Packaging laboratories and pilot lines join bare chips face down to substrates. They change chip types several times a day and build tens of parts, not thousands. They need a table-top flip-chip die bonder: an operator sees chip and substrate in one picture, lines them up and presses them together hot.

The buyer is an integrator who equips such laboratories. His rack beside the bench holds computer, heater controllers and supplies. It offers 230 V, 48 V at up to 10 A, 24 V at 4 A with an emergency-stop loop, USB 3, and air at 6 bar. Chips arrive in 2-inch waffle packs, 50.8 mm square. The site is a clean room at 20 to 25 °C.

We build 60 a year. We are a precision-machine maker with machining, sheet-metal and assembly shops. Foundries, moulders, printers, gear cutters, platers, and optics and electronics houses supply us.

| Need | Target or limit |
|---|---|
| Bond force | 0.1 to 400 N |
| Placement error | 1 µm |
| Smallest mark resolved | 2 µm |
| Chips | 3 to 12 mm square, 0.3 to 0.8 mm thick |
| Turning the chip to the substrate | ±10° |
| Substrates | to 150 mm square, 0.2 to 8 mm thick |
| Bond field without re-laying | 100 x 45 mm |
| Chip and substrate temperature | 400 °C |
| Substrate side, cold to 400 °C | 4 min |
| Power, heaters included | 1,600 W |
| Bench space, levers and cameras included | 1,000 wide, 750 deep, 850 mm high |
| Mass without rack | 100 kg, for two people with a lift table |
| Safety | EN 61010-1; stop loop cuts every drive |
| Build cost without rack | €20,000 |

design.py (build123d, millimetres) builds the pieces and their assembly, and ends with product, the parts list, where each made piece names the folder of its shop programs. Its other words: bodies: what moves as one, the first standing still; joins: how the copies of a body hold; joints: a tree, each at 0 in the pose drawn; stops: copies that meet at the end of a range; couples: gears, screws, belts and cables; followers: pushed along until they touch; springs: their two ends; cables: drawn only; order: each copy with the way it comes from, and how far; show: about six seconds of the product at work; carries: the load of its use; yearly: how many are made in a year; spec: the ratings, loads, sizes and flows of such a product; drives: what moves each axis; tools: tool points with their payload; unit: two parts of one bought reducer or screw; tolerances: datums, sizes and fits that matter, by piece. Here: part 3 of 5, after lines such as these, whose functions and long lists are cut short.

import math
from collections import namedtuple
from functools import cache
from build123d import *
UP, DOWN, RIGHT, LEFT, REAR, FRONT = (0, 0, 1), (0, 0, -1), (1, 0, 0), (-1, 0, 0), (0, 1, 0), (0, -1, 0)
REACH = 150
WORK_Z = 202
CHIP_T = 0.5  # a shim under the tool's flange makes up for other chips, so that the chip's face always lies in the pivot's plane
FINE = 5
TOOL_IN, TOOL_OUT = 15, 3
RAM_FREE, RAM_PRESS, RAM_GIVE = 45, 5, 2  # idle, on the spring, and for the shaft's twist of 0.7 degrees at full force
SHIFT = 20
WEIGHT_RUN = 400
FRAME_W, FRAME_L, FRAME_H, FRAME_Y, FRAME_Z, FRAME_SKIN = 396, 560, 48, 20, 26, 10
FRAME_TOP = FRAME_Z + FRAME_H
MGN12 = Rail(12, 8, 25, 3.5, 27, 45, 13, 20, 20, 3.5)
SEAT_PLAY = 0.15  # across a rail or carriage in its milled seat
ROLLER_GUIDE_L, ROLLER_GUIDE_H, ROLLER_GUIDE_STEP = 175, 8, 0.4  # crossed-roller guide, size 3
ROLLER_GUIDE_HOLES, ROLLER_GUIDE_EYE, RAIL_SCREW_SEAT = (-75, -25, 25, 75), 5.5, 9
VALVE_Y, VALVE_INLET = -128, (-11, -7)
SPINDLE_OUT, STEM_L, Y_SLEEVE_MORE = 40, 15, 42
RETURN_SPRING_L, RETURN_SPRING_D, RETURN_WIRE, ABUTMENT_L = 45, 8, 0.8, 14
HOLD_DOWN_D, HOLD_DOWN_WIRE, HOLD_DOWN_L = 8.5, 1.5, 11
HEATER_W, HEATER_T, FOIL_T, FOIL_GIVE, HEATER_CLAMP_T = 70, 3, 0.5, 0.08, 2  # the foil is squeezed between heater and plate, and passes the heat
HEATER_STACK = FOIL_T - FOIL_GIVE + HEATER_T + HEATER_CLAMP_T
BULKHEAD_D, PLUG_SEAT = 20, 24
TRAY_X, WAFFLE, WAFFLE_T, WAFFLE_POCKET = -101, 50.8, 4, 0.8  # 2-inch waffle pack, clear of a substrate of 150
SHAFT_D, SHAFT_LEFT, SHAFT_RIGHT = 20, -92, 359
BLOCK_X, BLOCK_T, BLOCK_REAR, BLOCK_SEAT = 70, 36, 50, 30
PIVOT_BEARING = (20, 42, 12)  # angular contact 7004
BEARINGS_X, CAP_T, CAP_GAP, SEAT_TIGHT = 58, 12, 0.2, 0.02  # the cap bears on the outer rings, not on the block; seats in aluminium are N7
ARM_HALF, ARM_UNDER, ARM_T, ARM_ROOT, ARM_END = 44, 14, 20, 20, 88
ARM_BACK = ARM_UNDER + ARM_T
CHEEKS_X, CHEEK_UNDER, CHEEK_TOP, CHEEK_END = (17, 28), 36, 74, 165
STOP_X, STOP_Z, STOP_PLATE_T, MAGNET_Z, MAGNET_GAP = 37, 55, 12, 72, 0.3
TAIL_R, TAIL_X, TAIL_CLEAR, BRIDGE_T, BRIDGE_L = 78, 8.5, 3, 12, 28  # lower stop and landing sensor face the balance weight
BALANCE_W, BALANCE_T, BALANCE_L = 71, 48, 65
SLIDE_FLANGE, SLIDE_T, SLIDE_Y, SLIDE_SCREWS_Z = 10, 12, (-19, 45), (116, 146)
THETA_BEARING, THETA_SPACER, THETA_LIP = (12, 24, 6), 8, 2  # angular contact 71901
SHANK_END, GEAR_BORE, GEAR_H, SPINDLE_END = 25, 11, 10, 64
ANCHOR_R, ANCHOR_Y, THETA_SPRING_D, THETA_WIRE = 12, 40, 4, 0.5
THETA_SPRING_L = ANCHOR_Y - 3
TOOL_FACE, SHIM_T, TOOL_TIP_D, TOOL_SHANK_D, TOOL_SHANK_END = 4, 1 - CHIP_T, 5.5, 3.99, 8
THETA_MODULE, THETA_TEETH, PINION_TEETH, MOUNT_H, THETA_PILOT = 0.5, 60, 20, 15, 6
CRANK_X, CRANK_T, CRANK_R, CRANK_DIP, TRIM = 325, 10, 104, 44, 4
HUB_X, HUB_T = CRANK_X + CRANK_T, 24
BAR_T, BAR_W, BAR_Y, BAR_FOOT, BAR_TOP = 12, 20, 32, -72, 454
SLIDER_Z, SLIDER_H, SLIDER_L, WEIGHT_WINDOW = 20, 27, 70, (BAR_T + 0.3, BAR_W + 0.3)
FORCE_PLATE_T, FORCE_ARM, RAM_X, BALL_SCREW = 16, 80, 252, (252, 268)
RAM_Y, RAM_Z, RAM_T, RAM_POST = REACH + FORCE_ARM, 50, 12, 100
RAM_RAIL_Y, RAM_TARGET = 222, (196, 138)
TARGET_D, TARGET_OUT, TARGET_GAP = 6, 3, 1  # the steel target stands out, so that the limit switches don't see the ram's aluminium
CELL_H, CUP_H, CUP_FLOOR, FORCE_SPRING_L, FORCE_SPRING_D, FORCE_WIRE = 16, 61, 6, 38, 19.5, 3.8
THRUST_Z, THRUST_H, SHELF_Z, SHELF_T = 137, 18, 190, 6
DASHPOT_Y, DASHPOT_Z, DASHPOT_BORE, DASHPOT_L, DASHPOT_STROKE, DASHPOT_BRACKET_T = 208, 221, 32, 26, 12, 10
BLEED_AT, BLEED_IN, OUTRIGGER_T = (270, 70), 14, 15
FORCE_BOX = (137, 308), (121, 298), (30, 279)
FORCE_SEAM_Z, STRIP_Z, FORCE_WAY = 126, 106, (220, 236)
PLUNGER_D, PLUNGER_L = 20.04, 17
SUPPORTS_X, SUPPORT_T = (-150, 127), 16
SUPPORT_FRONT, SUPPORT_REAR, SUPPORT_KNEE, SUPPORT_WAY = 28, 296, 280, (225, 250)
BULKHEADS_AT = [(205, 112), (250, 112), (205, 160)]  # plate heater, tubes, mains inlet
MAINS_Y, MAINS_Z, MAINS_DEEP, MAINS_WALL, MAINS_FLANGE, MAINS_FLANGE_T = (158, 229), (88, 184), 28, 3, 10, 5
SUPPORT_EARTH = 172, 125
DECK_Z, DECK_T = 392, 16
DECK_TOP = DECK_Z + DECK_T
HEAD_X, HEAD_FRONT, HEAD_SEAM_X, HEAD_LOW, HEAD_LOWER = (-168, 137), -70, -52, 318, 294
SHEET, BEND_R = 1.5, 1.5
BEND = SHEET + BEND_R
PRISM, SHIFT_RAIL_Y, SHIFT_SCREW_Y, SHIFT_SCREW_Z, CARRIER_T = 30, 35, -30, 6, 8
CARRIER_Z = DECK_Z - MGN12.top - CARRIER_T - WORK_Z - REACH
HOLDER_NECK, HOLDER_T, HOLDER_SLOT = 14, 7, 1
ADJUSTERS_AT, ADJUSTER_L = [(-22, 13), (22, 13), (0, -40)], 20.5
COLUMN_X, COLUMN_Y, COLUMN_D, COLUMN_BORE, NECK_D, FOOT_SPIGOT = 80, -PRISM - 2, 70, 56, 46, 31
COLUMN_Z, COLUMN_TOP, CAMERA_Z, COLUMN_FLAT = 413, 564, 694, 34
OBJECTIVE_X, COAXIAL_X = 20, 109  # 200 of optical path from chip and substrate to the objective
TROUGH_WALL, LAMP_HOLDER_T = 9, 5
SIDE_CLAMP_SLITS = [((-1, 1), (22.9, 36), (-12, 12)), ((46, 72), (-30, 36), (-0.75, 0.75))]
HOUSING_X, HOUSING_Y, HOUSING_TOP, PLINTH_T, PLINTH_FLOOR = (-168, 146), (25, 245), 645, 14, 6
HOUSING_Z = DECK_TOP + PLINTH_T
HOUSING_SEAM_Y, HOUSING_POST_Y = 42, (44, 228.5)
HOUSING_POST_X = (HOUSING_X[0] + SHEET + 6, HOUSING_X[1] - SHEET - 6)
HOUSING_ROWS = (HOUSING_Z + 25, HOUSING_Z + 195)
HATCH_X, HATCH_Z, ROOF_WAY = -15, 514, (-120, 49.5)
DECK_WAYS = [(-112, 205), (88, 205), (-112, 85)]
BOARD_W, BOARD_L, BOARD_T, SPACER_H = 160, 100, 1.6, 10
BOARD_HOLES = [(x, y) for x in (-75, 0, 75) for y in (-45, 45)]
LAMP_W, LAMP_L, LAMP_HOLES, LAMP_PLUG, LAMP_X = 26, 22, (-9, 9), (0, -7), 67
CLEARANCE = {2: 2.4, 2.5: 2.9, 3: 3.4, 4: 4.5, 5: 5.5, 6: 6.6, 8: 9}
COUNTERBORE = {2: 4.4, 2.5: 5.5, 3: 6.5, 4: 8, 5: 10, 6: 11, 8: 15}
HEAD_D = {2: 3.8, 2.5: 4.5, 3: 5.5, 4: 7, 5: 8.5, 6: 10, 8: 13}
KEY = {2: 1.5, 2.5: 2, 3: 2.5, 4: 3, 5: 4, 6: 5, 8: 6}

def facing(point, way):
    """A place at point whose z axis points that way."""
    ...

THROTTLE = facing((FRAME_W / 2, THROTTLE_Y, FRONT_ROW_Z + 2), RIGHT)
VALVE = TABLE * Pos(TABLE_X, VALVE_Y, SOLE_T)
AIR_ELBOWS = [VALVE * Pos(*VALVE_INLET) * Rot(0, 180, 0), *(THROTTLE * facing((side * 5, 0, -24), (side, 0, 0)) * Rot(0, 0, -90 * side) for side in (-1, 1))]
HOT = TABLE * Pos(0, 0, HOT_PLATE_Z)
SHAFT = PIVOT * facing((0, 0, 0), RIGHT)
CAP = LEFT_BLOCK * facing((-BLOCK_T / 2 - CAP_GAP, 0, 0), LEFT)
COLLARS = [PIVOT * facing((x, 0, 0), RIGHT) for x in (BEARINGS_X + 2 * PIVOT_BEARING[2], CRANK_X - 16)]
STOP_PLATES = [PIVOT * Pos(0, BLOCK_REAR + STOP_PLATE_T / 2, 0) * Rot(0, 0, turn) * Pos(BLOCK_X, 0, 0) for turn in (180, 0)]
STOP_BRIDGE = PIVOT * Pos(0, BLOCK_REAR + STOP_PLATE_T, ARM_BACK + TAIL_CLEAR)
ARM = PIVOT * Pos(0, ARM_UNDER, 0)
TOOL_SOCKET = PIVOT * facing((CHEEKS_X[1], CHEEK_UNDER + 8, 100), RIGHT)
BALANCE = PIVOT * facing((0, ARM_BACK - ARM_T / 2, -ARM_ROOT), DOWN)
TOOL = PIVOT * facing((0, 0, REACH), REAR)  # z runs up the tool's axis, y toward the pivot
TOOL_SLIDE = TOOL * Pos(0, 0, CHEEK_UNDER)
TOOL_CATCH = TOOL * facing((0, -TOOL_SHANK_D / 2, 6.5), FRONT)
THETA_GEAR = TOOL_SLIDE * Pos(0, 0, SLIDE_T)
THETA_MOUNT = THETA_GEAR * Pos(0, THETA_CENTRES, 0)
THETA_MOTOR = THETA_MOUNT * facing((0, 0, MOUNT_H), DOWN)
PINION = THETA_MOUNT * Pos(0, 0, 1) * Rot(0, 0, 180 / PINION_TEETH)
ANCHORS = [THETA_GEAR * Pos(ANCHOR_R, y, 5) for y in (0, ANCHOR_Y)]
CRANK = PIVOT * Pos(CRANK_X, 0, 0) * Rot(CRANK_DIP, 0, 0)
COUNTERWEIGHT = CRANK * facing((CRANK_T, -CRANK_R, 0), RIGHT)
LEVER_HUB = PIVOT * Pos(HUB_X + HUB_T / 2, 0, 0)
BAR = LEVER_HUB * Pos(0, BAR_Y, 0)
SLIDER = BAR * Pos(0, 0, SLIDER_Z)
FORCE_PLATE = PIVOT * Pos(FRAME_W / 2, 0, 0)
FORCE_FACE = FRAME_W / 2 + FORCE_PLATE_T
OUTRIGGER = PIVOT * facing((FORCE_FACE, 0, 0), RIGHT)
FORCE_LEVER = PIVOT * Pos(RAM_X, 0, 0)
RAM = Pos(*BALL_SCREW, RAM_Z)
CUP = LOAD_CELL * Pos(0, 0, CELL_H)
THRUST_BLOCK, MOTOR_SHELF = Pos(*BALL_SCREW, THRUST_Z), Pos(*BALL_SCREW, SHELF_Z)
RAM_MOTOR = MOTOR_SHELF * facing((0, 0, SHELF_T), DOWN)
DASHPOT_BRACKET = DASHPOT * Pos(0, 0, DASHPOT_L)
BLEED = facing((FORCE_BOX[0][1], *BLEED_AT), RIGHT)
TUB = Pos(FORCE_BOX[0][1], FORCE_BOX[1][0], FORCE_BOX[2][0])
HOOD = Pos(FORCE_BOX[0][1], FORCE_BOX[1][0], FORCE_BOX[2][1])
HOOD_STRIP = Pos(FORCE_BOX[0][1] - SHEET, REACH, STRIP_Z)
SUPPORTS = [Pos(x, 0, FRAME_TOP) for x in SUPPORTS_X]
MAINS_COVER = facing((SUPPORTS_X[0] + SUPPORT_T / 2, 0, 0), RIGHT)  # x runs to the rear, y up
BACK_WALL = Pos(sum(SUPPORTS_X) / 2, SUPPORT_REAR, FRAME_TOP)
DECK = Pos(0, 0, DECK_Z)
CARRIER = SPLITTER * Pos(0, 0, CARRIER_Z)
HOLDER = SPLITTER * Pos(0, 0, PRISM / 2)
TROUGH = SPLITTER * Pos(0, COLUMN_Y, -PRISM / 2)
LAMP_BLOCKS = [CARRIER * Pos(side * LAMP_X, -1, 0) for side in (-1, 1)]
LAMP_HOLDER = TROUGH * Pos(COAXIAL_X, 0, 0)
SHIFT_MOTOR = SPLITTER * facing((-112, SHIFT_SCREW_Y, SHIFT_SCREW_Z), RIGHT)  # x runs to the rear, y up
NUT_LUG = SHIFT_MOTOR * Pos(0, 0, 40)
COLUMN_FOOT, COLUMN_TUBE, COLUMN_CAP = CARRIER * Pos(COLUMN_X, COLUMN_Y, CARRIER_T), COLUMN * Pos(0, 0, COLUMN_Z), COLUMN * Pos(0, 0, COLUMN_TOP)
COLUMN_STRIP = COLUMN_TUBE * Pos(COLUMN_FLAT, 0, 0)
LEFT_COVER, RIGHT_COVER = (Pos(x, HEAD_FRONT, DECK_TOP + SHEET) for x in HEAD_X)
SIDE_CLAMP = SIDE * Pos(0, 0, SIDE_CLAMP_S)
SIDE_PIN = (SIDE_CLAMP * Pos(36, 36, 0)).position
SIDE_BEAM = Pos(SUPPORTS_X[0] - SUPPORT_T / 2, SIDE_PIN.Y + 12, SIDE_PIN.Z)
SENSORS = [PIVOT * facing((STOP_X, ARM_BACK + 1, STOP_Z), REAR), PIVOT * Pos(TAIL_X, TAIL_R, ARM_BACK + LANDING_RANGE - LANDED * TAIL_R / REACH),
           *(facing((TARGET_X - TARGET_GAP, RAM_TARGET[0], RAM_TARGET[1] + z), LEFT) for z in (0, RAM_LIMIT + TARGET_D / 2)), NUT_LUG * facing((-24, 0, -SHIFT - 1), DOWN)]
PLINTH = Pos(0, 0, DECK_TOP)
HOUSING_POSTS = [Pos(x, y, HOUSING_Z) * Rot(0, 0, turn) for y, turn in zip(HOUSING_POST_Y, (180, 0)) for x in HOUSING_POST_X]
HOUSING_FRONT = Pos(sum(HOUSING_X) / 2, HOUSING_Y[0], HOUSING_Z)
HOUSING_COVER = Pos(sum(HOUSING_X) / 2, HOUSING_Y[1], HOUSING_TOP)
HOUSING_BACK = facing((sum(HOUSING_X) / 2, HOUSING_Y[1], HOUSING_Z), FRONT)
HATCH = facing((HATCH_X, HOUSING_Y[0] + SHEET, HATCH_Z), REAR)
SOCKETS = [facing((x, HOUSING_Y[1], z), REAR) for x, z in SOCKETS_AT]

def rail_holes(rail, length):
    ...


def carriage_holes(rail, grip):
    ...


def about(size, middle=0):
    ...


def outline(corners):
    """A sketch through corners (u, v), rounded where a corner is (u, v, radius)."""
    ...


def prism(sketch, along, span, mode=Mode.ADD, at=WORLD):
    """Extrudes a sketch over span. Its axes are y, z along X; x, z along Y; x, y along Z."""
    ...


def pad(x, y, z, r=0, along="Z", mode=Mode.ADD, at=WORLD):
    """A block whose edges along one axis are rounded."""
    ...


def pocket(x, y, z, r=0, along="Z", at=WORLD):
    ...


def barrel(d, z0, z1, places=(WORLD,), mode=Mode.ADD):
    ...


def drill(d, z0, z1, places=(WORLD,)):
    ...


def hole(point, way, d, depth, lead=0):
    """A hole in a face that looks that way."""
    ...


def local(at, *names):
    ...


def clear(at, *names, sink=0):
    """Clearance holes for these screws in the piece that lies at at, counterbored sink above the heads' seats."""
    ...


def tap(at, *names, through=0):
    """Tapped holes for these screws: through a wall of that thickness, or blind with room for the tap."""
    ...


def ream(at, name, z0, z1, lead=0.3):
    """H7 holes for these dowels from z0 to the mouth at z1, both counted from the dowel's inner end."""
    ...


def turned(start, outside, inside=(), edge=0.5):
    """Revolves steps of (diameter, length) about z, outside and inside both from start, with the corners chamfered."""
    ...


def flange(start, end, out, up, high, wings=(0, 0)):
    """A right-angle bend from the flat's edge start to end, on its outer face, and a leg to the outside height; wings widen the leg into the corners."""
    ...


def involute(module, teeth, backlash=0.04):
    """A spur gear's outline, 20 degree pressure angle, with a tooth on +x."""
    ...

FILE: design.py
def make_bearing_cap():
    with BuildPart() as cap:
        turned(-6 - CAP_GAP, [(41.9, 6 + CAP_GAP), (60, CAP_T)], [(36, 12 + CAP_GAP)])
        clear(CAP, "cap")
    return cap.part


def make_pivot_shaft():
    thread, relief = 10, 2.5
    with BuildPart() as shaft:
        turned(SHAFT_LEFT, [(SHAFT_D, thread), (18.4, relief), (SHAFT_D, SHAFT_RIGHT - SHAFT_LEFT - thread - relief)])
        tap(SHAFT, "arm", through=SHAFT_D)
        for name in ("hub pin", "force pin", "lever pin"):
            ream(SHAFT, name, 0, 40, 0)
    return shaft.part


def make_arm_hub():
    with BuildPart() as hub:
        turned(-BEARINGS_X, [(26, 10), (36, 42), (39, 12), (36, 42), (26, 10)], [(SHAFT_D + 0.02, 2 * BEARINGS_X)])
        pocket((ARM_UNDER, 20), about(40), about(2 * ARM_HALF + 0.4))
        drill(CLEARANCE[6], -22, 0, local(SHAFT, "arm"))
        ream(SHAFT, "hub pin", -5, 40, 0)
    return hub.part


def make_shaft_collar():
    """The inner one is pushed home until the inner rings meet, which gives the matched pair its 40 N, before its screw is set."""
    with BuildPart() as collar:
        turned(0, [(26, 7), (34, 9)], [(SHAFT_D + 0.02, 16)])
        tap(COLLARS[0], "collars", through=7)
    return collar.part


def make_stop_plate():
    """Its screw and magnet hold the arm upright."""
    inner, half, under, top = STOP_X - BLOCK_X, BLOCK_T / 2, ARM_BACK + TAIL_CLEAR, MAGNET_Z + 9
    with BuildPart() as plate:  # takes 2,050 N from 250 N on the lever
        prism(outline([(half, -30, 3), (half, 32, 8), (inner + 11, top, 8), (inner - 8, top, 3), (inner - 8, under), (-half, under, 6), (-half, -30, 3)]), "Y", about(STOP_PLATE_T))
        hole((inner, STOP_PLATE_T / 2, STOP_Z), REAR, 8, STOP_PLATE_T)  # M8 x 1
        hole((inner, STOP_PLATE_T / 2, MAGNET_Z), REAR, 10, STOP_PLATE_T)  # M10 x 1
        clear(STOP_PLATES[1], "stop plates")
        tap(STOP_PLATES[1], "stop bridge", through=STOP_PLATE_T)
    return plate.part


def make_stop_bridge():
    """Carries the arm's lower stop and the landing sensor, which are set with the tool on a gauge and then locked. It takes 1,440 N from 250 N on the lever."""
    nose, bar, at = CHEEKS_X[0] - 1.5, CHEEK_TOP + 2 - BLOCK_REAR - STOP_PLATE_T, TAIL_R - BLOCK_REAR - STOP_PLATE_T
    right = [(nose, at - 8, 3), (nose, bar, 2.5), (50, bar, 4), (50, 0, 0), (73, 0, 0), (73, BRIDGE_L, 1)]
    with BuildPart() as bridge:
        prism(outline(right + [(-x, y, r) for x, y, r in right[::-1]]), "Z", (0, BRIDGE_T))
        drill(8, 0, BRIDGE_T, [Pos(x, at) for x in (-TAIL_X, TAIL_X)])  # M8 x 1
        clear(STOP_BRIDGE, "stop bridge")
    return bridge.part


def make_arm():
    """Two deep cheeks reach over the tool, and the bond force presses the slide against them: 400 N move the tool's tip 5 microns along the work and tilt it 0.05 mrad."""
    under, top = CHEEK_UNDER - ARM_UNDER, CHEEK_TOP - ARM_UNDER
    cheek = outline([(0, -ARM_ROOT), (under, -ARM_ROOT), (top, 22, 10), (top, 105, 30), (under + 14, CHEEK_END, 3), (under, CHEEK_END), (under, ARM_END), (0, ARM_END)])
    with BuildPart() as arm:
        pad(about(2 * ARM_HALF), (0, ARM_T), (-ARM_ROOT, ARM_END))
        for side in (-1, 1):
            prism(cheek, "X", [side * x for x in CHEEKS_X])
        pocket(about(2 * CHEEKS_X[0] - 2), (0, ARM_T), (24, 74), 9, "Y")
        clear(ARM, "arm", sink=7)
        for name in ("balance", "slide", "line clips"):
            tap(ARM, name)
        tap(ARM, "tool socket", through=CHEEKS_X[1] - CHEEKS_X[0])
        ream(ARM, "stop pad", 0, 9)
    return arm.part

def make_balance_weight():
    with BuildPart() as weight:
        pad(about(BALANCE_W), (-ARM_T / 2, BALANCE_T - ARM_T / 2), (0, BALANCE_L), 3)
        clear(BALANCE, "balance", sink=BALANCE_L)
    return weight.part


def make_tool_slide():
    """Runs between the arm's cheeks and bears on their undersides. Both bearings lie in one bore, against its lip."""
    play = 0.05
    with BuildPart() as slide:
        pad(about(2 * CHEEKS_X[1]), SLIDE_Y, (-SLIDE_FLANGE, 0), 4)
        pad(about(2 * CHEEKS_X[0] - play), SLIDE_Y, (0, SLIDE_T))
        hole((0, 0, -SLIDE_FLANGE), DOWN, THETA_BEARING[1] + 0.02, SLIDE_FLANGE + SLIDE_T - THETA_LIP, 0.5)
        drill(21, 0, SLIDE_T)
        for x, y, _ in (place.position for place in local(TOOL_SLIDE, "slide")):
            pocket(about(CLEARANCE[5], x), about(TOOL_IN + TOOL_OUT + 5 + play, y - (TOOL_IN - TOOL_OUT) / 2), (-SLIDE_FLANGE, 0), CLEARANCE[5] / 2)
        tap(TOOL_SLIDE, "theta mount")
        ream(TOOL_SLIDE, "theta stops", 0, 7)
        ream(TOOL_SLIDE, "mount dowels", 0, 7)
    return slide.part


THETA_SEAT_L, THETA_NUT_Z = 2 * THETA_BEARING[2] + THETA_SPACER - 0.5, CHEEK_UNDER + SLIDE_T + GEAR_H


def make_theta_spindle():
    """Its nut draws gear, inner rings and spacer against the shoulder, which preloads the pair."""
    start, seat_end, relief = SHANK_END - 8, SHANK_END + 1 + THETA_SEAT_L, 2
    with BuildPart() as spindle:  # hollow for the vacuum
        turned(start, [(22, 8), (15, 1), (THETA_BEARING[0] + 0.005, THETA_SEAT_L), (GEAR_BORE - 0.02, THETA_NUT_Z - relief - seat_end), (8.9, relief), (10, SPINDLE_END - THETA_NUT_Z)],
               [(8, 8), (4.2, SPINDLE_END - SHANK_END - 7), (5, 7)], 0.3)
        tap(TOOL, "chip heater", through=7)
        ream(TOOL, "theta pin", 0, 5, 0)
    return spindle.part


def make_theta_gear():
    """A spring on its anchor keeps mesh and gearhead on one flank, with 0.06 N m."""
    with BuildPart() as gear:
        turned(-THETA_LIP, [(15, THETA_LIP + 1), (25, 4), (18, GEAR_H - 5)], edge=0.3)
        prism(involute(THETA_MODULE, THETA_TEETH), "Z", (1, 5))
        drill(GEAR_BORE, -THETA_LIP, GEAR_H)
        drill(2, -4, 0, [THETA_GEAR.inverse() * ANCHORS[0]])  # M2
        tap(THETA_GEAR, "theta gear", through=4)
    return gear.part


def make_theta_pinion():
    with BuildPart() as pinion:
        prism(involute(THETA_MODULE, PINION_TEETH), "Z", (0, 4.5))
        barrel(8, 4.5, 8.8)
        drill(3.02, 0, 8.8)
        tap(PINION, "pinion", through=2.5)
    return pinion.part


def make_theta_mount():
    """It is set for the gears' backlash and then doweled; the motor sits in it by its pilot."""
    half, ear, rear = 9.5, 16, 25
    with BuildPart() as mount:
        prism(outline([(-half, -half, 2), (half, -half, 2), (half, 11, 4), (ear, 11, 2), (ear, rear, 2), (-half, rear, 2)]), "Z", (0, MOUNT_H))
        pocket((half, ear), (0, rear), (5, MOUNT_H))
        pocket(about(2 * half), (-half, 7), (0, MOUNT_H - 3))
        drill(2, -5, 0, [THETA_MOUNT.inverse() * ANCHORS[1]])  # M2
        hole((0, 0, MOUNT_H), UP, THETA_PILOT + 0.02, MOUNT_H, 0.3)
        ream(THETA_MOUNT, "mount dowels", 7 + MOUNT_H, 7)
        clear(THETA_MOUNT, "theta motor")
        clear(THETA_MOUNT, "theta mount", sink=4)
    return mount.part


def make_pick_up_tool(stock=0):
    """Hardened, and tempered above its working heat. Its ground tip bears on 19 mm2 of the chip, with 21 MPa at 400 N; the hole holds 0.14 N at 0.8 bar."""
    tip, seat = 1.5, TOOL_FACE - SHIM_T + stock
    with BuildPart() as tool:
        turned(CHIP_T - stock, [(TOOL_TIP_D, tip + stock), (15, seat - tip - CHIP_T), (TOOL_SHANK_D, TOOL_SHANK_END - seat)], [(1.5, TOOL_SHANK_END - CHIP_T + stock)], 0.2)
    return tool.part


def make_lever_hub():
    rear = BAR_Y + BAR_W / 2
    with BuildPart() as hub:
        prism(outline([(-22, -84, 3), (rear, -84), (rear, SLIDER_Z), (-22, SLIDER_Z, 3)]), "X", about(HUB_T))
        pocket(about(BAR_T + 0.1), about(BAR_W, BAR_Y), (-84, SLIDER_Z))
        hole((-HUB_T / 2, 0, 0), LEFT, SHAFT_D + 0.02, HUB_T, 0.5)
        ream(LEVER_HUB, "lever pin", -4, 40)  # through to the slot, from where the pin is driven out
        drill(HEAD_D[4] + 0.5, 0, 4, local(LEVER_HUB, "hub front"))
        tap(LEVER_HUB, "hub front")
        tap(LEVER_HUB, "lever hub", through=10)
        tap(LEVER_HUB, "crank")
        tap(LEVER_HUB, "bar")
    return hub.part


def make_lever_bar():
    with BuildPart() as bar:
        pad(about(BAR_T), about(BAR_W), (BAR_FOOT, BAR_TOP), 3, "X")
        for z in range(0, WEIGHT_RUN + 1, 10):  # the weight's scale: 0.1 N at the bottom, and 0.2 N a tick
            pocket((BAR_T / 2 - 0.3, BAR_T / 2), (6 if z % 50 else 1, BAR_W), about(1.2, SLIDER_Z + SLIDER_H + z + 0.6), 0.6, "X")
        clear(BAR, "bar")
        ream(BAR, "bar stop", 0, 12)
    return bar.part


def make_sliding_weight():
    with BuildPart() as weight:
        pad(about(HUB_T - 1), about(SLIDER_L), (0, SLIDER_H), 2)
        pocket(*map(about, WEIGHT_WINDOW), (0, SLIDER_H))
        hole((HUB_T / 2, 0, SLIDER_H / 2), RIGHT, 5, 7)
        drill(HEAD_D[4] + 0.5, 0, 4, local(SLIDER, "weight front"))
        tap(SLIDER, "weight front")
    return weight.part


def make_crank():
    with BuildPart() as crank:
        pad((0, CRANK_T), (-CRANK_R - 22, 22), about(44), 22, "X")
        hole((0, 0, 0), LEFT, SHAFT_D + 0.02, CRANK_T, 0.5)
        clear(CRANK, "crank", sink=6)
        pocket((0, CRANK_T), about(CLEARANCE[8] + 2 * TRIM, -CRANK_R), about(CLEARANCE[8]), CLEARANCE[8] / 2, "X")  # the counterweight trims the tool's force by 0.3 N each way
    return crank.part


def make_counterweight():
    with BuildPart() as weight:
        turned(0, [(44, 38), (58, 65)], edge=1.5)
        tap(COUNTERWEIGHT, "counterweight")
    return weight.part


# ---------------------------------------------------------------- force unit


def make_force_plate():
    (front, rear), (low, high), corner = [v - REACH for v in FORCE_BOX[1]], [v - WORK_Z for v in FORCE_BOX[2]], 4
    with BuildPart() as plate:
        pad((0, FORCE_PLATE_T), (front + SHEET, rear - SHEET), (low + SHEET, high - SHEET), corner, "X")
        pocket((0, FORCE_PLATE_T), (-12, 32), (-112, -42), 11, "X")
        hole((FORCE_PLATE_T, 0, 0), RIGHT, 37, FORCE_PLATE_T)
        hole((FORCE_PLATE_T, FORCE_WAY[0] - REACH, FORCE_WAY[1] - WORK_Z), RIGHT, 16, FORCE_PLATE_T, 0.5)
        drill(8, 0, 46, [FORCE_PLATE.inverse() * place for place in SENSORS[2:4]])  # M8 x 1
        for name in ("force plate", "thrust block", "motor shelf", "dashpot bracket"):
            clear(FORCE_PLATE, name)
        for name in ("ram rail", "tub", "hood"):
            tap(FORCE_PLATE, name)
        tap(FORCE_PLATE, "outrigger", through=FORCE_PLATE_T)
        ream(FORCE_PLATE, "force dowels", 10 + FORCE_PLATE_T, 10)
        ream(FORCE_PLATE, "outrigger dowels", 10 - FORCE_PLATE_T, 10)
        ream(FORCE_PLATE, "ram stops", -2, 14)
        ream(FORCE_PLATE, "thrust dowel", 0, 10)
    return plate.part


def make_outrigger_housing():
    """It centres itself on the shaft before it is screwed tight and doweled, so that the fifth bearing runs in line with the other four."""
    with BuildPart() as housing:
        pad(about(52), about(80), (0, OUTRIGGER_T), 6)
        hole((0, 0, 0), DOWN, PIVOT_BEARING[1] - SEAT_TIGHT, PIVOT_BEARING[2], 0.8)  # 6004
        drill(37, 0, OUTRIGGER_T)
        clear(OUTRIGGER, "outrigger", sink=6)
        ream(OUTRIGGER, "outrigger dowels", 10, 10 + OUTRIGGER_T)
    return housing.part


def make_force_lever():
    hub, nose = 22, 8
    with BuildPart() as lever:
        with BuildSketch() as side:
            add(outline([(-hub, hub, 14), (hub, hub, 14), (hub, -14, 14), (nose, -FORCE_ARM), (-3, -FORCE_ARM), (-3, -60), (-hub, -14, 14)]))
            with Locations((0, -FORCE_ARM)):
                Circle(nose)
            fillet(side.vertices().sort_by_distance((-3, nose - FORCE_ARM, 0))[0], 5)
            fillet(side.vertices().sort_by_distance((-3, -60, 0))[0], 8)
        prism(side.sketch, "X", about(16))
        hole((-8, 0, 0), LEFT, SHAFT_D + 0.02, 16, 0.5)
        ream(FORCE_LEVER, "force pin", -2, 42)
        tap(FORCE_LEVER, "force lever", through=12)
    return lever.part


RAM_BACK = FORCE_FACE + MGN12.top - BALL_SCREW[0]
RAM_SEAT = (RAM_BACK - 2, RAM_BACK), about(MGN12.across + SEAT_PLAY, RAM_RAIL_Y - BALL_SCREW[1]), (0, RAM_POST)


def make_ram():
    """Its two carriages take the 38 between plunger and ball screw as a couple, 950 N each at the drive's peak."""
    back, front, rear = RAM_BACK, RAM_TARGET[0] - 6 - BALL_SCREW[1], RAM_RAIL_Y + 18 - BALL_SCREW[1]
    with BuildPart() as ram:
        prism(outline([(back - 2, front), (back + 8, front), (22, -44, 8), (22, 18, 4), (back - 2, 18, 4)]), "Z", (0, RAM_T))
        pad((back - 2, back + 8), (front, rear), (0, RAM_POST))
        pocket(*RAM_SEAT)
        hole((0, 0, 0), DOWN, 24, RAM_T, 0.5)  # ball nut 1204
        clear(RAM, "ram", sink=4)
        clear(RAM, "load cell", sink=7)
        tap(RAM, "ball nut", through=RAM_T)
        ream(RAM, "ram target", TARGET_OUT, TARGET_OUT + 10)
    return ram.part


def make_spring_cup():
    with BuildPart() as cup:
        turned(0, [(28, CUP_H)], [(CLEARANCE[6], CUP_FLOOR), (20.1, CUP_H - CUP_FLOOR)])
        ream(CUP, "plunger pin", -1, 29, 0)
    return cup.part


def make_plunger():
    with BuildPart() as plunger:
        turned(0, [(PLUNGER_D, PLUNGER_L), (12, 10)])
        pocket(about(4.2), about(21), (3, 7 + RAM_PRESS), 2.1, "Y")
    return plunger.part


def make_thrust_block():
    with BuildPart() as block:
        back = FORCE_FACE - BALL_SCREW[0]
        prism(outline([(back, -22), (20, -22, 12), (20, 22, 12), (back, 22)]), "Z", (0, THRUST_H))
        hole((0, 0, THRUST_H), UP, 22, 14, 0.5)  # two 708 bearings
        drill(18, 0, THRUST_H)
        tap(THRUST_BLOCK, "thrust block")
        tap(THRUST_BLOCK, "thrust bearings")
        ream(THRUST_BLOCK, "thrust dowel", 22, 10)
    return block.part


def make_motor_shelf():
    with BuildPart() as shelf:
        back = FORCE_FACE - BALL_SCREW[0]
        prism(outline([(back, -21), (21, -21, 12), (21, 21, 12), (back, 21)]), "Z", (0, SHELF_T))
        pad((back, back + 16), about(42), (-10, 0))
        hole((0, 0, SHELF_T), UP, 22, SHELF_T, 0.5)  # the gearbox's pilot
        clear(MOTOR_SHELF, "ram motor")
        tap(MOTOR_SHELF, "motor shelf")
    return shelf.part


def make_dashpot_bracket():
    with BuildPart() as bracket:
        prism(outline([(FORCE_FACE - RAM_X, -13), (13, -13, 8), (13, 13, 8), (FORCE_FACE - RAM_X, 13)]), "Z", (0, DASHPOT_BRACKET_T))
        drill(10, 0, DASHPOT_BRACKET_T)  # M10 x 1
        tap(DASHPOT_BRACKET, "dashpot bracket")
    return bracket.part


FORCE_DEEP = FORCE_BOX[1][1] - FORCE_BOX[1][0]
CORNER_WINGS = BEND, BEND_R - 0.2


def make_force_tub():
    wide, high = FORCE_BOX[0][1] - FRAME_W / 2 - 0.3, FORCE_SEAM_Z - 0.2 - FORCE_BOX[2][0]
    with BuildPart() as tub:
        pad((-wide, -BEND), (BEND, FORCE_DEEP - BEND), (0, SHEET))
        for y, way in ((BEND, FRONT), (FORCE_DEEP - BEND, REAR)):
            flange((-wide, y, 0), (-BEND, y, 0), way, UP, high, (0, CORNER_WINGS[0]))
        flange((-BEND, BEND, 0), (-BEND, FORCE_DEEP - BEND, 0), RIGHT, UP, high, (CORNER_WINGS[1],) * 2)
        drill(10.2, -SHEET, 0, [TUB.inverse() * BLEED])
        clear(TUB, "tub")
        clear(TUB, "hood strip")
    return tub.part


def make_hood_strip():
    """Closes the hood's slot under the shaft."""
    with BuildPart() as strip:
        pad((-4, 0), about(34), (-10, WORK_Z - SHAFT_D / 2 - 1.5 - STRIP_Z), 3, "X")
        tap(HOOD_STRIP, "hood strip", through=4)
    return strip.part


def make_force_hood():
    wide, step = FORCE_BOX[0][1] - FORCE_BOX[0][0], FRAME_W / 2 - FORCE_BOX[0][1]
    high, higher = FORCE_BOX[2][1] - FORCE_SEAM_Z - 0.2, FORCE_BOX[2][1] - FRAME_TOP - 1
    with BuildPart() as hood:
        pad((-wide, -BEND), (BEND, FORCE_DEEP - BEND), (-SHEET, 0))
        for y, way, leg in ((BEND, FRONT, higher), (FORCE_DEEP - BEND, REAR, high)):
            flange((-wide, y, 0), (-BEND, y, 0), way, DOWN, leg, (0, CORNER_WINGS[0]))
        pocket((step, 0), (0, FORCE_DEEP), (-higher, -high))
        flange((-BEND, BEND, 0), (-BEND, FORCE_DEEP - BEND, 0), RIGHT, DOWN, high, (CORNER_WINGS[1],) * 2)
        slot = SHAFT_D + 2  # open below, so that the hood lifts off the shaft
        pocket((-SHEET, 0), about(slot, REACH - FORCE_BOX[1][0]), (-high - slot, WORK_Z - FORCE_BOX[2][1] + slot / 2), slot / 2, "X")
        clear(HOOD, "hood")
    return hood.part


# ---------------------------------------------------------------- head


def make_head_support():
    high, nose, shaft = DECK_Z - FRAME_TOP, 156, WORK_Z - FRAME_TOP
    with BuildPart() as support:
        prism(outline([(148, 0), (SUPPORT_REAR, 0), (SUPPORT_REAR, SUPPORT_KNEE - FRAME_TOP, 4), (HOUSING_Y[1], high), (SUPPORT_FRONT, high), (SUPPORT_FRONT, nose, 4), (122, nose, 12), (122, 30, 6), (148, 30, 11)]), "X", about(SUPPORT_T))
        hole((SUPPORT_T / 2, REACH, shaft), RIGHT, SHAFT_D + 4, SUPPORT_T)
        hole((SUPPORT_T / 2, SUPPORT_WAY[0], SUPPORT_WAY[1] - FRAME_TOP), RIGHT, 24, SUPPORT_T, 0.5)  # cable way
        for y, z in BULKHEADS_AT:
            hole((-SUPPORT_T / 2, y, z - FRAME_TOP), LEFT, BULKHEAD_D + 0.2, SUPPORT_T, 0.5)
        clear(SUPPORTS[0], "side beam")
        drill(HEAD_D[4] + 0.5, 0, 4, local(SUPPORTS[0], "support front"))
        tap(SUPPORTS[0], "supports", "deck", "back wall", "support earth", "support front", "mains cover")
        for name in ("support dowels", "deck dowels"):
            ream(SUPPORTS[0], name, -1, 10)
    return support.part


def make_mains_cover():
    """Shuts in the backs of mains inlet and plate socket, their link and the earth stud."""
    (front, rear), (low, high) = MAINS_Y, MAINS_Z
    with BuildPart() as cover:
        pad(MAINS_Y, (low - MAINS_FLANGE, high + MAINS_FLANGE), (0, MAINS_FLANGE_T), 8)
        pad(MAINS_Y, MAINS_Z, (MAINS_FLANGE_T, MAINS_DEEP), 8)
        pocket((front + MAINS_WALL, rear - MAINS_WALL), (low + MAINS_WALL, high - MAINS_WALL), (0, MAINS_DEEP - MAINS_WALL), 8 - MAINS_WALL)
        pocket(about(3.2, SUPPORT_EARTH[0]), (high - MAINS_FLANGE, high + MAINS_FLANGE), (0, 3))  # the earth wire's way to the plinth
        clear(MAINS_COVER, "mains cover")
    return cover.part


def make_back_wall():
    """Closes the arm's bay between the supports."""
    knee, run = SUPPORT_KNEE - FRAME_TOP, 118
    lean = math.atan2(SUPPORT_REAR - HOUSING_Y[1], DECK_Z - SUPPORT_KNEE)
    end, out = Vector(-run * math.sin(lean), knee + run * math.cos(lean)), Vector(math.cos(lean), math.sin(lean)) * SHEET
    with BuildPart() as wall:
        prism(outline([(0, 2), (SHEET, 2), (SHEET, knee + SHEET * math.tan(lean / 2), 4 + SHEET), tuple(end + out)[:2], tuple(end)[:2], (0, knee, 4)]), "X", about(SUPPORTS_X[1] - SUPPORTS_X[0] + SUPPORT_T))
        clear(BACK_WALL, "back wall")
    return wall.part


def make_deck():
    with BuildPart() as deck:
        pad((HEAD_X[0] + SHEET, HEAD_X[1] - SHEET), (HEAD_FRONT + 4, HOUSING_Y[1]), (0, DECK_T), 2)
        pocket(about(NECK_D + 2 * SHIFT, COLUMN_X), about(NECK_D + 1, COLUMN_Y), (0, DECK_T), NECK_D / 2)
        pocket((-92, 68), (66, 232), (0, DECK_T - 5), 11)
        for x, y in DECK_WAYS:
            hole((x, y, DECK_T), UP, 24, DECK_T, 0.5)
        drill(6, 0, DECK_T, [Pos(x, y) for x, y in ADJUSTERS_AT])  # M6 x 0.5; with the right cover off
        drill(CLEARANCE[5], -DECK_T, 0, local(DECK, "holder springs"))
        drill(COUNTERBORE[5], 0, DECK_T, local(DECK, "holder springs"))
        ream(DECK, "deck dowels", 10, 10 + DECK_T)
        clear(DECK, "deck", sink=7)
        clear(DECK, "shift bracket", sink=5)
        tap(DECK, "plinth", through=DECK_T)
        for name in ("shift rail", "left cover", "right cover"):
            tap(DECK, name)
    return deck.part


def make_optics_carrier():
    """Shifts the camera's path only: the splitter hangs from the deck, through its window."""
    with BuildPart() as carrier:
        prism(outline([(-82, -62, 3), (112, -62, 3), (112, 12, 6), (62, 12, 9), (62, 52, 4), (-62, 52, 4), (-62, 12, 9), (-82, 12, 6)]), "Z", (0, CARRIER_T))
        hole((COLUMN_X, COLUMN_Y, CARRIER_T), UP, FOOT_SPIGOT, CARRIER_T, 0.5)
        pocket(about(4 * SHIFT + 4), about(PRISM + 2), (0, CARRIER_T), 4.5)
        for name in ("carrier", "lamp blocks", "nut lug", "column foot"):
            clear(CARRIER, name, sink=4)
        tap(CARRIER, "trough", through=CARRIER_T)
    return carrier.part


def make_splitter_holder():
    """Two sprung screws draw it up against three differential adjusters, whose tips lie in radial slots: 2.5 degrees of the key move the overlay by a micron."""
    top = HOLDER_NECK + HOLDER_T
    with BuildPart() as holder:
        prism(outline([(-29, 19.5, 4), (29, 19.5, 4), (29, -15, 6), (8, -47, 6), (-8, -47, 6), (-29, -15, 6)]), "Z", (HOLDER_NECK, top))
        pad(about(2 * SHIFT), about(PRISM - 2), (0, HOLDER_NECK), 4)
        for x, y in ADJUSTERS_AT:
            pocket(about(6), about(3.05), (top - HOLDER_SLOT, top), 3.05 / 2, at=Pos(x, y) * Rot(0, 0, math.degrees(math.atan2(y, x))))
        drill(6.1, 0, top)
        tap(HOLDER, "holder")
    return holder.part


def make_mirror_trough():
    floor, half, left, right = 6, PRISM / 2, -16, COLUMN_X + PRISM / 2 + 1
    with BuildPart() as trough:
        prism(outline([(left, -half - TROUGH_WALL), (COAXIAL_X, -half - TROUGH_WALL), (COAXIAL_X, -half), (right, -half, 6.5), (right, half), (left, half)]), "Z", (-floor, 0))
        pad((left, COAXIAL_X), (-half - TROUGH_WALL, -half), (0, CARRIER_Z + half))
        clear(TROUGH, "trough", sink=8)
        tap(TROUGH, "lamp holder")
    return trough.part


def make_lamp_holder():
    """The coaxial lamp is screwed to it and plugged in on the bench; it comes off again without touching the glass, from which the board stands 12.4."""
    with BuildPart() as holder:
        pad((0, LAMP_HOLDER_T), (-PRISM / 2 - TROUGH_WALL - 1, PRISM / 2), (-1, LAMP_L + 3), 2, "X")
        clear(LAMP_HOLDER, "lamp holder")
        tap(LAMP_HOLDER, "coaxial lamp", through=LAMP_HOLDER_T)
    return holder.part


def make_lamp_block():
    with BuildPart() as block:
        pad(about(LAMP_W), about(LAMP_L), (-36, 0))
        tap(LAMP_BLOCKS[0], "lamp blocks")
        tap(LAMP_BLOCKS[0], "lamps")
    return block.part


def make_lamp_board():
    with BuildPart() as board:
        pad(about(LAMP_W), about(LAMP_L), (0, BOARD_T))
        drill(2.7, 0, BOARD_T, [Pos(x, 0) for x in LAMP_HOLES])
    return board.part


def make_nut_lug():
    with BuildPart() as lug:
        top = CARRIER_Z - SHIFT_SCREW_Z
        prism(outline([(-30, -12, 3), (13, -12, 3), (13, top), (-30, top)]), "Z", (0, 10))
        hole((0, 0, 0), DOWN, 8, 10, 0.3)
        ream(NUT_LUG, "shift target", 0, 10)
        tap(NUT_LUG, "nut lug")
        clear(NUT_LUG, "shift nut", sink=3)
    return lug.part


def make_shift_bracket():
    with BuildPart() as bracket:
        top = DECK_Z - WORK_Z - REACH - SHIFT_SCREW_Z
        prism(outline([(-33, -17, 3), (17, -17, 3), (17, top), (-33, top)]), "Z", (0, 8))
        hole((0, 0, 0), DOWN, 22, 8, 0.5)  # NEMA 11 pilot
        hole((-24, 0, 8), UP, 8, 8)  # M8 x 1
        clear(SHIFT_MOTOR, "shift motor", sink=3)
        tap(SHIFT_MOTOR, "shift bracket")
    return bracket.part


def make_column_foot():
    neck = COLUMN_Z - 2 - COLUMN_FOOT.position.Z
    with BuildPart() as foot:
        turned(-3, [(FOOT_SPIGOT - 0.03, 3), (NECK_D, neck), (COLUMN_D, 2), (COLUMN_BORE - 0.05, 14)], [(PRISM - 2, neck + 8), (36, 11)])
        tap(COLUMN_FOOT, "column foot")
        tap(COLUMN_FOOT, "column tube", through=10.5)
    return foot.part


def make_column_tube():
    with BuildPart() as tube:
        turned(0, [(COLUMN_D, COLUMN_TOP - COLUMN_Z)], [(COLUMN_BORE, COLUMN_TOP - COLUMN_Z)], 0)
        pocket(about(40), (-COLUMN_D / 2, 0), (15, 131), 8, "Y")  # window for the zoom ring
        clear(COLUMN_TUBE, "column tube", "column cap", sink=4)
        drill(CLEARANCE[3], -5, 0, local(COLUMN_TUBE, "column tube", "column cap"))
        pocket((COLUMN_FLAT, COLUMN_D), about(COLUMN_D), (2.5, COLUMN_TOP - COLUMN_Z - 2.5))
        tap(COLUMN_TUBE, "column strip", through=7)
    return tube.part


def make_column_strip():
    with BuildPart() as strip:
        pad((0, 3), about(16), (3, COLUMN_TOP - COLUMN_Z - 3), 2, "X")
        clear(COLUMN_STRIP, "column strip")
    return strip.part


def make_column_cap():
    with BuildPart() as cap:
        turned(-19, [(COLUMN_BORE - 0.05, 19), (COLUMN_D, 3), (46, 6), (44, 11)], [(30.05, 39)], 0.8)
        tap(COLUMN_CAP, "column cap", through=13.5)
        tap(COLUMN_CAP, "zoom", through=7)
    return cap.part


HEAD_DEEP = HOUSING_Y[0] - 0.3 - HEAD_FRONT


def head_cover(side, face):
    """A front of that outline, with a roof and, at x = 0, a cheek bent back from it."""
    far, low = face[-1][0], min(z for _, z in face)
    prism(outline([(-side * BEND, -BEND), (-side * BEND, low), *face, (far, -BEND)]), "Y", (0, SHEET))
    flange((far, 0, -BEND), (-side * BEND, 0, -BEND), UP, REAR, HEAD_DEEP, (0, CORNER_WINGS[0]))
    flange((-side * BEND, 0, -BEND), (-side * BEND, 0, low), (side, 0, 0), REAR, HEAD_DEEP, (CORNER_WINGS[1], 0))


def make_left_head_cover():
    with BuildPart() as cover:
        head_cover(-1, [(HEAD_SEAM_X - 0.3 - HEAD_X[0], HEAD_LOW - DECK_TOP - SHEET)])
        clear(LEFT_COVER, "left cover")
    return cover.part


def make_right_head_cover():
    low, lower, right = HEAD_LOW - DECK_TOP - SHEET, HEAD_LOWER - DECK_TOP - SHEET, HEAD_X[1]
    with BuildPart() as cover:
        head_cover(1, [(38 - right, lower), (8 - right, low), (HEAD_SEAM_X + 0.3 - right, low)])
        pocket(about(NECK_D + 2 * SHIFT + 2, COLUMN_X - right), (COLUMN_Y - NECK_D / 2 - 1.5 - HEAD_FRONT, HEAD_DEEP + 10), (-SHEET, 0), 6)  # open behind the column
        for x in (57, 101):
            hole((x - right, 0, lower + 16), FRONT, 3, SHEET)
        clear(RIGHT_COVER, "right cover")
    return cover.part


def make_side_beam():
    long, pin = 142, SIDE_PIN.X - SIDE_BEAM.position.X
    with BuildPart() as beam:
        prism(outline([(0, -22), (0, 22), (-long, 22, 4), (-long, -22, 4)]), "Y", about(24))
        pocket(about(30, pin), about(24), about(6.6), 3.3, "Y")
        pocket((-78, -22), (-12, -4), about(18, -3), 9, "Y")
        tap(SIDE_BEAM, "side beam")
        tap(SIDE_BEAM, "beam front", through=16)
    return beam.part


def make_side_clamp():
    thick, low, top, front, rear = 24, -32, 72, -30, 36
    with BuildPart() as clamp:
        prism(outline([(low, front, 8), (top - 14, front), (top, front + 14), (top, rear), (low, rear)]), "Z", about(thick))
        hole((0, 0, thick / 2), UP, 46, thick, 0.5)
        for slit in SIDE_CLAMP_SLITS:
            pocket(*slit)
        hole((36, rear, 0), REAR, 6, 14)
        hole((36, rear, 0), REAR, 5, 17)
        clear(SIDE_CLAMP, "side clamp", sink=-low)
        tap(SIDE_CLAMP, "side clamp")
    return clamp.part


# ---------------------------------------------------------------- rear housing

HOUSING_W, HOUSING_H = HOUSING_X[1] - HOUSING_X[0], HOUSING_TOP - HOUSING_Z


def make_plinth():
    with BuildPart() as plinth:
        pad(HOUSING_X, HOUSING_Y, (0, PLINTH_T), BEND)
        pocket((HOUSING_X[0] + 16, HOUSING_X[1] - 16), (HOUSING_Y[0] + 10, HOUSING_Y[1] - 10), (PLINTH_FLOOR, PLINTH_T), 11)
        for x, y in DECK_WAYS:
            hole((x, y, PLINTH_FLOOR), UP, 24, PLINTH_FLOOR, 0.5)
        clear(PLINTH, "plinth")
        clear(PLINTH, "housing posts", sink=5)
        tap(PLINTH, "board", through=PLINTH_FLOOR)
        tap(PLINTH, "manifold", through=PLINTH_FLOOR)
        tap(PLINTH, "plinth earth", through=PLINTH_FLOOR)
    return plinth.part


def make_housing_post():
    with BuildPart() as post:
        pad(about(12), about(30), (0, HOUSING_H - 8))
        drill(3, -12, 0, [facing((6, y, z - HOUSING_Z), RIGHT) for y in (-8, 8) for z in HOUSING_ROWS])
        drill(3, -30, 0, [HOUSING_POSTS[2].inverse() * facing((HOUSING_POST_X[0], HOUSING_Y[1] - SHEET, z + 10), REAR) for z in HOUSING_ROWS])
        tap(HOUSING_POSTS[0], "housing posts")
    return post.part


def make_housing_front():
    half, top, deep = HOUSING_W / 2 - BEND, HOUSING_H - BEND, HOUSING_SEAM_Y - HOUSING_Y[0]
    with BuildPart() as front:
        pad((-half, half), (0, SHEET), (0, top))
        flange((-half, 0, top), (half, 0, top), UP, REAR, deep, (CORNER_WINGS[0],) * 2)
        for side in (-1, 1):
            flange((side * half, 0, 0), (side * half, 0, top), (side, 0, 0), REAR, deep, (0, CORNER_WINGS[1]))
        pocket(about(94), about(24), (-SHEET, 0), 6, at=HOUSING_FRONT.inverse() * HATCH)
        clear(HOUSING_FRONT, "hatch")
        clear(HOUSING_FRONT, "front left", "front right")
    return front.part


def make_hatch_plate():
    with BuildPart() as plate:
        pad((-71, 59), about(34), (0, 4), 3)
        tap(HATCH, "hatch", through=4)
    return plate.part


def make_housing_cover():
    half, deep = HOUSING_W / 2 - BEND, HOUSING_Y[1] - HOUSING_SEAM_Y - 0.4
    with BuildPart() as cover:
        pad((-half, half), (-deep, 0), (-SHEET, 0))
        for side in (-1, 1):
            flange((side * half, -deep, 0), (side * half, 0, 0), (side, 0, 0), DOWN, HOUSING_H)
        pocket(about(10), (-20, 5), (-SHEET, 0), 5, at=HOUSING_COVER.inverse() * Pos(*ROOF_WAY, HOUSING_TOP))  # open to the seam: the camera's cable stays plugged in
        clear(HOUSING_COVER, "cover left", "cover right")
    return cover.part


def make_housing_back():
    with BuildPart() as back:
        pad(about(HOUSING_W - 2 * SHEET - 0.6), (0, HOUSING_H - SHEET - 0.3), (0, SHEET), 2)
        drill(16.2, -SHEET, 0, [HOUSING_BACK.inverse() * place for place in SOCKETS])
        for k in range(9):
            for y in ((30, 70), (150, 190)):
                pocket(about(4, 45 + 10 * k), y, (0, SHEET), 2)
        clear(HOUSING_BACK, "housing back")
    return back.part


def make_control_board():
    with BuildPart() as board:
        pad(about(BOARD_W), about(BOARD_L), (0, BOARD_T))
        drill(3.2, 0, BOARD_T, [Pos(x, y) for x, y in BOARD_HOLES])
    return board.part


def make_return_spring():
    with BuildPart() as spring:
        turned(0, [(RETURN_SPRING_D, RETURN_SPRING_L)], [(RETURN_SPRING_D - 2 * RETURN_WIRE, RETURN_SPRING_L)], 0)
    return spring.part

def make_hold_down_spring():
    with BuildPart() as spring:  # draws the plate carrier onto its strut with 130 N
        turned(0, [(HOLD_DOWN_D, HOLD_DOWN_L)], [(HOLD_DOWN_D - 2 * HOLD_DOWN_WIRE, HOLD_DOWN_L)], 0)
    return spring.part


def make_theta_spring():
    with BuildPart() as spring:
        turned(0, [(THETA_SPRING_D, THETA_SPRING_L)], [(THETA_SPRING_D - 2 * THETA_WIRE, THETA_SPRING_L)], 0)
    return spring.part


def make_force_spring():
    with BuildPart() as spring:
        turned(0, [(FORCE_SPRING_D, FORCE_SPRING_L)], [(FORCE_SPRING_D - 2 * FORCE_WIRE, FORCE_SPRING_L)], 0)
    return spring.part


# ---------------------------------------------------------------- bought parts


def hexagon(across, z0, z1, mode=Mode.ADD):
    with BuildSketch() as sketch:
        RegularPolygon(across / 2, 6, major_radius=False)
    prism(sketch.sketch, "Z", (z0, z1), mode)


@cache
def fastener(kind, d, length):
    with BuildPart() as part:
        if kind == "cap":
            turned(-length, [(d, length), (HEAD_D[d], d)], edge=0.1 * d)
            hexagon(KEY[d], 0.45 * d, d, Mode.SUBTRACT)
        elif kind == "button":
            revolve(Plane.XZ * outline([(0, -length), (d / 2, -length), (d / 2, 0), (0.95 * d, 0), (0.95 * d, 0.1 * d), (0.72 * d, 0.42 * d, 0.7 * d), (0.4 * d, 0.55 * d), (0, 0.55 * d)]), Axis.Z)
            hexagon(0.63 * d, 0.15 * d, d, Mode.SUBTRACT)
        elif kind == "sunk":
            revolve(Plane.XZ * outline([(0, -length), (d / 2, -length), (d / 2, -0.62 * d), (1.12 * d, 0), (0, 0)]), Axis.Z)
            hexagon(0.65 * d, -0.44 * d, 0, Mode.SUBTRACT)
        elif kind == "set":
            turned(-length, [(d, length)], edge=0.1 * d)
            hexagon(d / 2, -min(2.3, length / 2), 0, Mode.SUBTRACT)
        elif kind == "dowel":
            turned(0, [(d, length)])
        else:
            turned(0, [({"washer": 2 * d, "shim": 2 * d, "toothed": 2 * d, "wave": 2 * d + 1, "disc": 2 * d + 2, "wide": 3 * d}[kind], length)], [({3: 3.2, 4: 4.3, 5: 5.3}[d], length)], 0)
    return part.part


@cache
def round_part(start, outside, inside=(), edge=0):
    with BuildPart() as part:
        turned(start, outside, inside, edge)
    return part.part


@cache
def thin_nut(d, across, high):
    with BuildPart() as nut:
        hexagon(across, 0, high)
        drill(d, 0, high)
    return nut.part


def bearing_ring(size, outer):
    bore, outside, width = size
    land = round(0.16 * (outside - bore), 1)
    return round_part(0, ((outside if outer else bore + 2 * land, width),), ((bore + 2 * land + 0.2 if outer else bore, width),))


def pivot_ring(outer):
    return bearing_ring(PIVOT_BEARING, outer)


@cache
def profile_rail(rail, length):
    with BuildPart() as part:
        pad(about(rail.width), about(length), (0, rail.height))
        for side in (-1, 1):
            pocket(about(2, side * rail.width / 2), about(length), about(1.6, rail.height - 2))
        places = [Pos(*p) for p in rail_holes(rail, length)]
        drill(3.5, -rail.seat, 0, places)
        drill(6, 0, rail.height, places)
    return part.part


@cache
def rail_carriage(rail):
    with BuildPart() as part:
        pad(about(rail.across), about(rail.long), (rail.top - rail.height - 2, rail.top))
        pocket(about(rail.width + 0.1), about(rail.long), (0, rail.height + 0.05))
        for side in (-1, 1):
            pad(about(1.9, side * rail.width / 2), about(rail.long), about(1.5, rail.height - 2))
        drill(3, -rail.tapped, 0, [Pos(*p) for p in carriage_holes(rail, 0)])
    return part.part


@cache
def roller_guide(moving):
    middle, half = (ROLLER_GUIDE_H + ROLLER_GUIDE_STEP) / 2, 2 if moving else 2.05
    rollers = outline([(-half, middle), (0, middle - half), (half, middle), (0, middle + half)])
    with BuildPart() as rail:
        if moving:
            pad((-9, -0.5), about(ROLLER_GUIDE_L), (ROLLER_GUIDE_STEP, ROLLER_GUIDE_H + ROLLER_GUIDE_STEP))
            prism(rollers, "Y", about(ROLLER_GUIDE_L - 12))
            drill(4, 0, 9, [Pos(-ROLLER_GUIDE_EYE, y) for y in ROLLER_GUIDE_HOLES])
        else:
            pad((0.5, 9), about(ROLLER_GUIDE_L), (0, ROLLER_GUIDE_H))
            prism(rollers, "Y", about(ROLLER_GUIDE_L), Mode.SUBTRACT)
            places = [Pos(ROLLER_GUIDE_EYE, y) for y in ROLLER_GUIDE_HOLES]
            drill(3.3, 0, 9, places)
            drill(6, 4.9, 9, places)
    return rail.part


def micrometer_body(more=0):
    return round_part(-STEM_L, ((10, STEM_L), (14, 36 + more)), ((6.4, STEM_L + 36 + more),))


@cache
def micrometer_thimble(more=0):
    with BuildPart() as thimble:
        turned(8 + more, [(18, 33), (22, 20), (12, 9)], [(14.1, 33 + FINE - 5)], 0.8)
        barrel(6.35, -SPINDLE_OUT, 42 + more)
    return thimble.part


def air_valve():
    with BuildPart() as valve:
        pad(about(46), (-10, 6), (0, 14), 2)
        pad(about(28), (-10, 6), (14, 18))
        pocket(about(16), about(6.1, -2), (10, 18))
        hole((*VALVE_INLET, 0), DOWN, 3, 4)  # M3
        clear(VALVE, "valve")
    return valve.part


def air_throttle():
    with BuildPart() as throttle:
        turned(-29, [(10, 14), (12, 15), (18, 8), (11, 29), (20, 20)], edge=0.8)
        drill(3, -4, 0, [THROTTLE.inverse() * place for place in AIR_ELBOWS[1:]])  # M3
    return throttle.part


@cache
def air_elbow():
    with BuildPart() as elbow:
        turned(-3, [(3, 3), (5, 6.5)], [(1.4, 7.5)], 0)
        barrel(3, 2, 8, [facing((0, 0, 4), RIGHT)])
    return elbow.part


def air_valve_knob():
    with BuildPart() as knob:
        pad(about(22), about(16, -2), (21, 36), 3)
        chamfer(knob.edges().group_by(Axis.Z)[-1], 1.5)
        pad(about(8), about(6, -2), (10, 21))
    return knob.part


def heater_layer(top, thick):
    with BuildPart() as layer:
        pad(about(HEATER_W), about(HEATER_W), (top - thick, top))
        drill(CLEARANCE[3], -2 * HEATER_STACK, 0, local(HOT, "heater"))
    return layer.part


@cache
def cable_holder(axis, bore, high, earth=0):
    with BuildPart() as holder:
        pad((-4, 11.5 + bore / 2 + earth), about(8), (0, high), 2)
        hole((10, 4, axis), REAR, bore, 8)
        if earth:
            hole((10 + earth, 4, axis), REAR, 2.5, 8)
        drill(CLEARANCE[3], 0, high)
    return holder.part


def flat_block(x, y, z, r=0):
    with BuildPart() as block:
        pad(about(x), about(y), (0, z), r)
    return block.part


def waffle_pack():
    with BuildPart() as pack:
        pad(about(WAFFLE), about(WAFFLE), (0, WAFFLE_T), 0.5)
        with BuildSketch(Plane.XY.offset(WAFFLE_T)), GridLocations(8.5, 8.5, 5, 5):
            Rectangle(6, 6)
        extrude(amount=-WAFFLE_POCKET, mode=Mode.SUBTRACT)
    return pack.part


def chip_heater():
    with BuildPart() as heater:
        pad(about(24), about(24), (TOOL_FACE, 11), 3)
        drill(4, TOOL_FACE, 8.5)
        drill(2, TOOL_FACE, 11)
        drill(3, -1, 11, [TOOL.inverse() * TOOL_CATCH])  # M3
    return heater.part


def tool_connector(plug):
    with BuildPart() as half:
        if plug:
            pad(about(14), (18, 32), (0, 7), 1)
            pad(about(10), (12, 18), (1.5, 5.5))
        else:
            pad(about(14), (-5, 18), (0, 7), 1)
            pocket(about(10.4), (12, 18), (1.3, 5.7))
            clear(TOOL_SOCKET, "tool socket")
    return half.part


def theta_motor():
    with BuildPart() as motor:
        turned(-42, [(16, 42), (THETA_PILOT, 1.5)], [(0, 32), (3.05, 11.5)], 0)
        drill(2, -6.6, 0, local(THETA_MOTOR, "theta motor"))
    return motor.part


def ram_motor():
    with BuildPart() as motor:
        turned(-27, [(36, 27), (22, 2)], [(0, 12), (8.05, 17)], 0)
        pad(about(42), about(42), (-61, -27), 5)  # NEMA 17
        pad(about(34), about(34), (-72, -61), 5)
        drill(3, -11, 0, local(RAM_MOTOR, "ram motor"))
    return motor.part
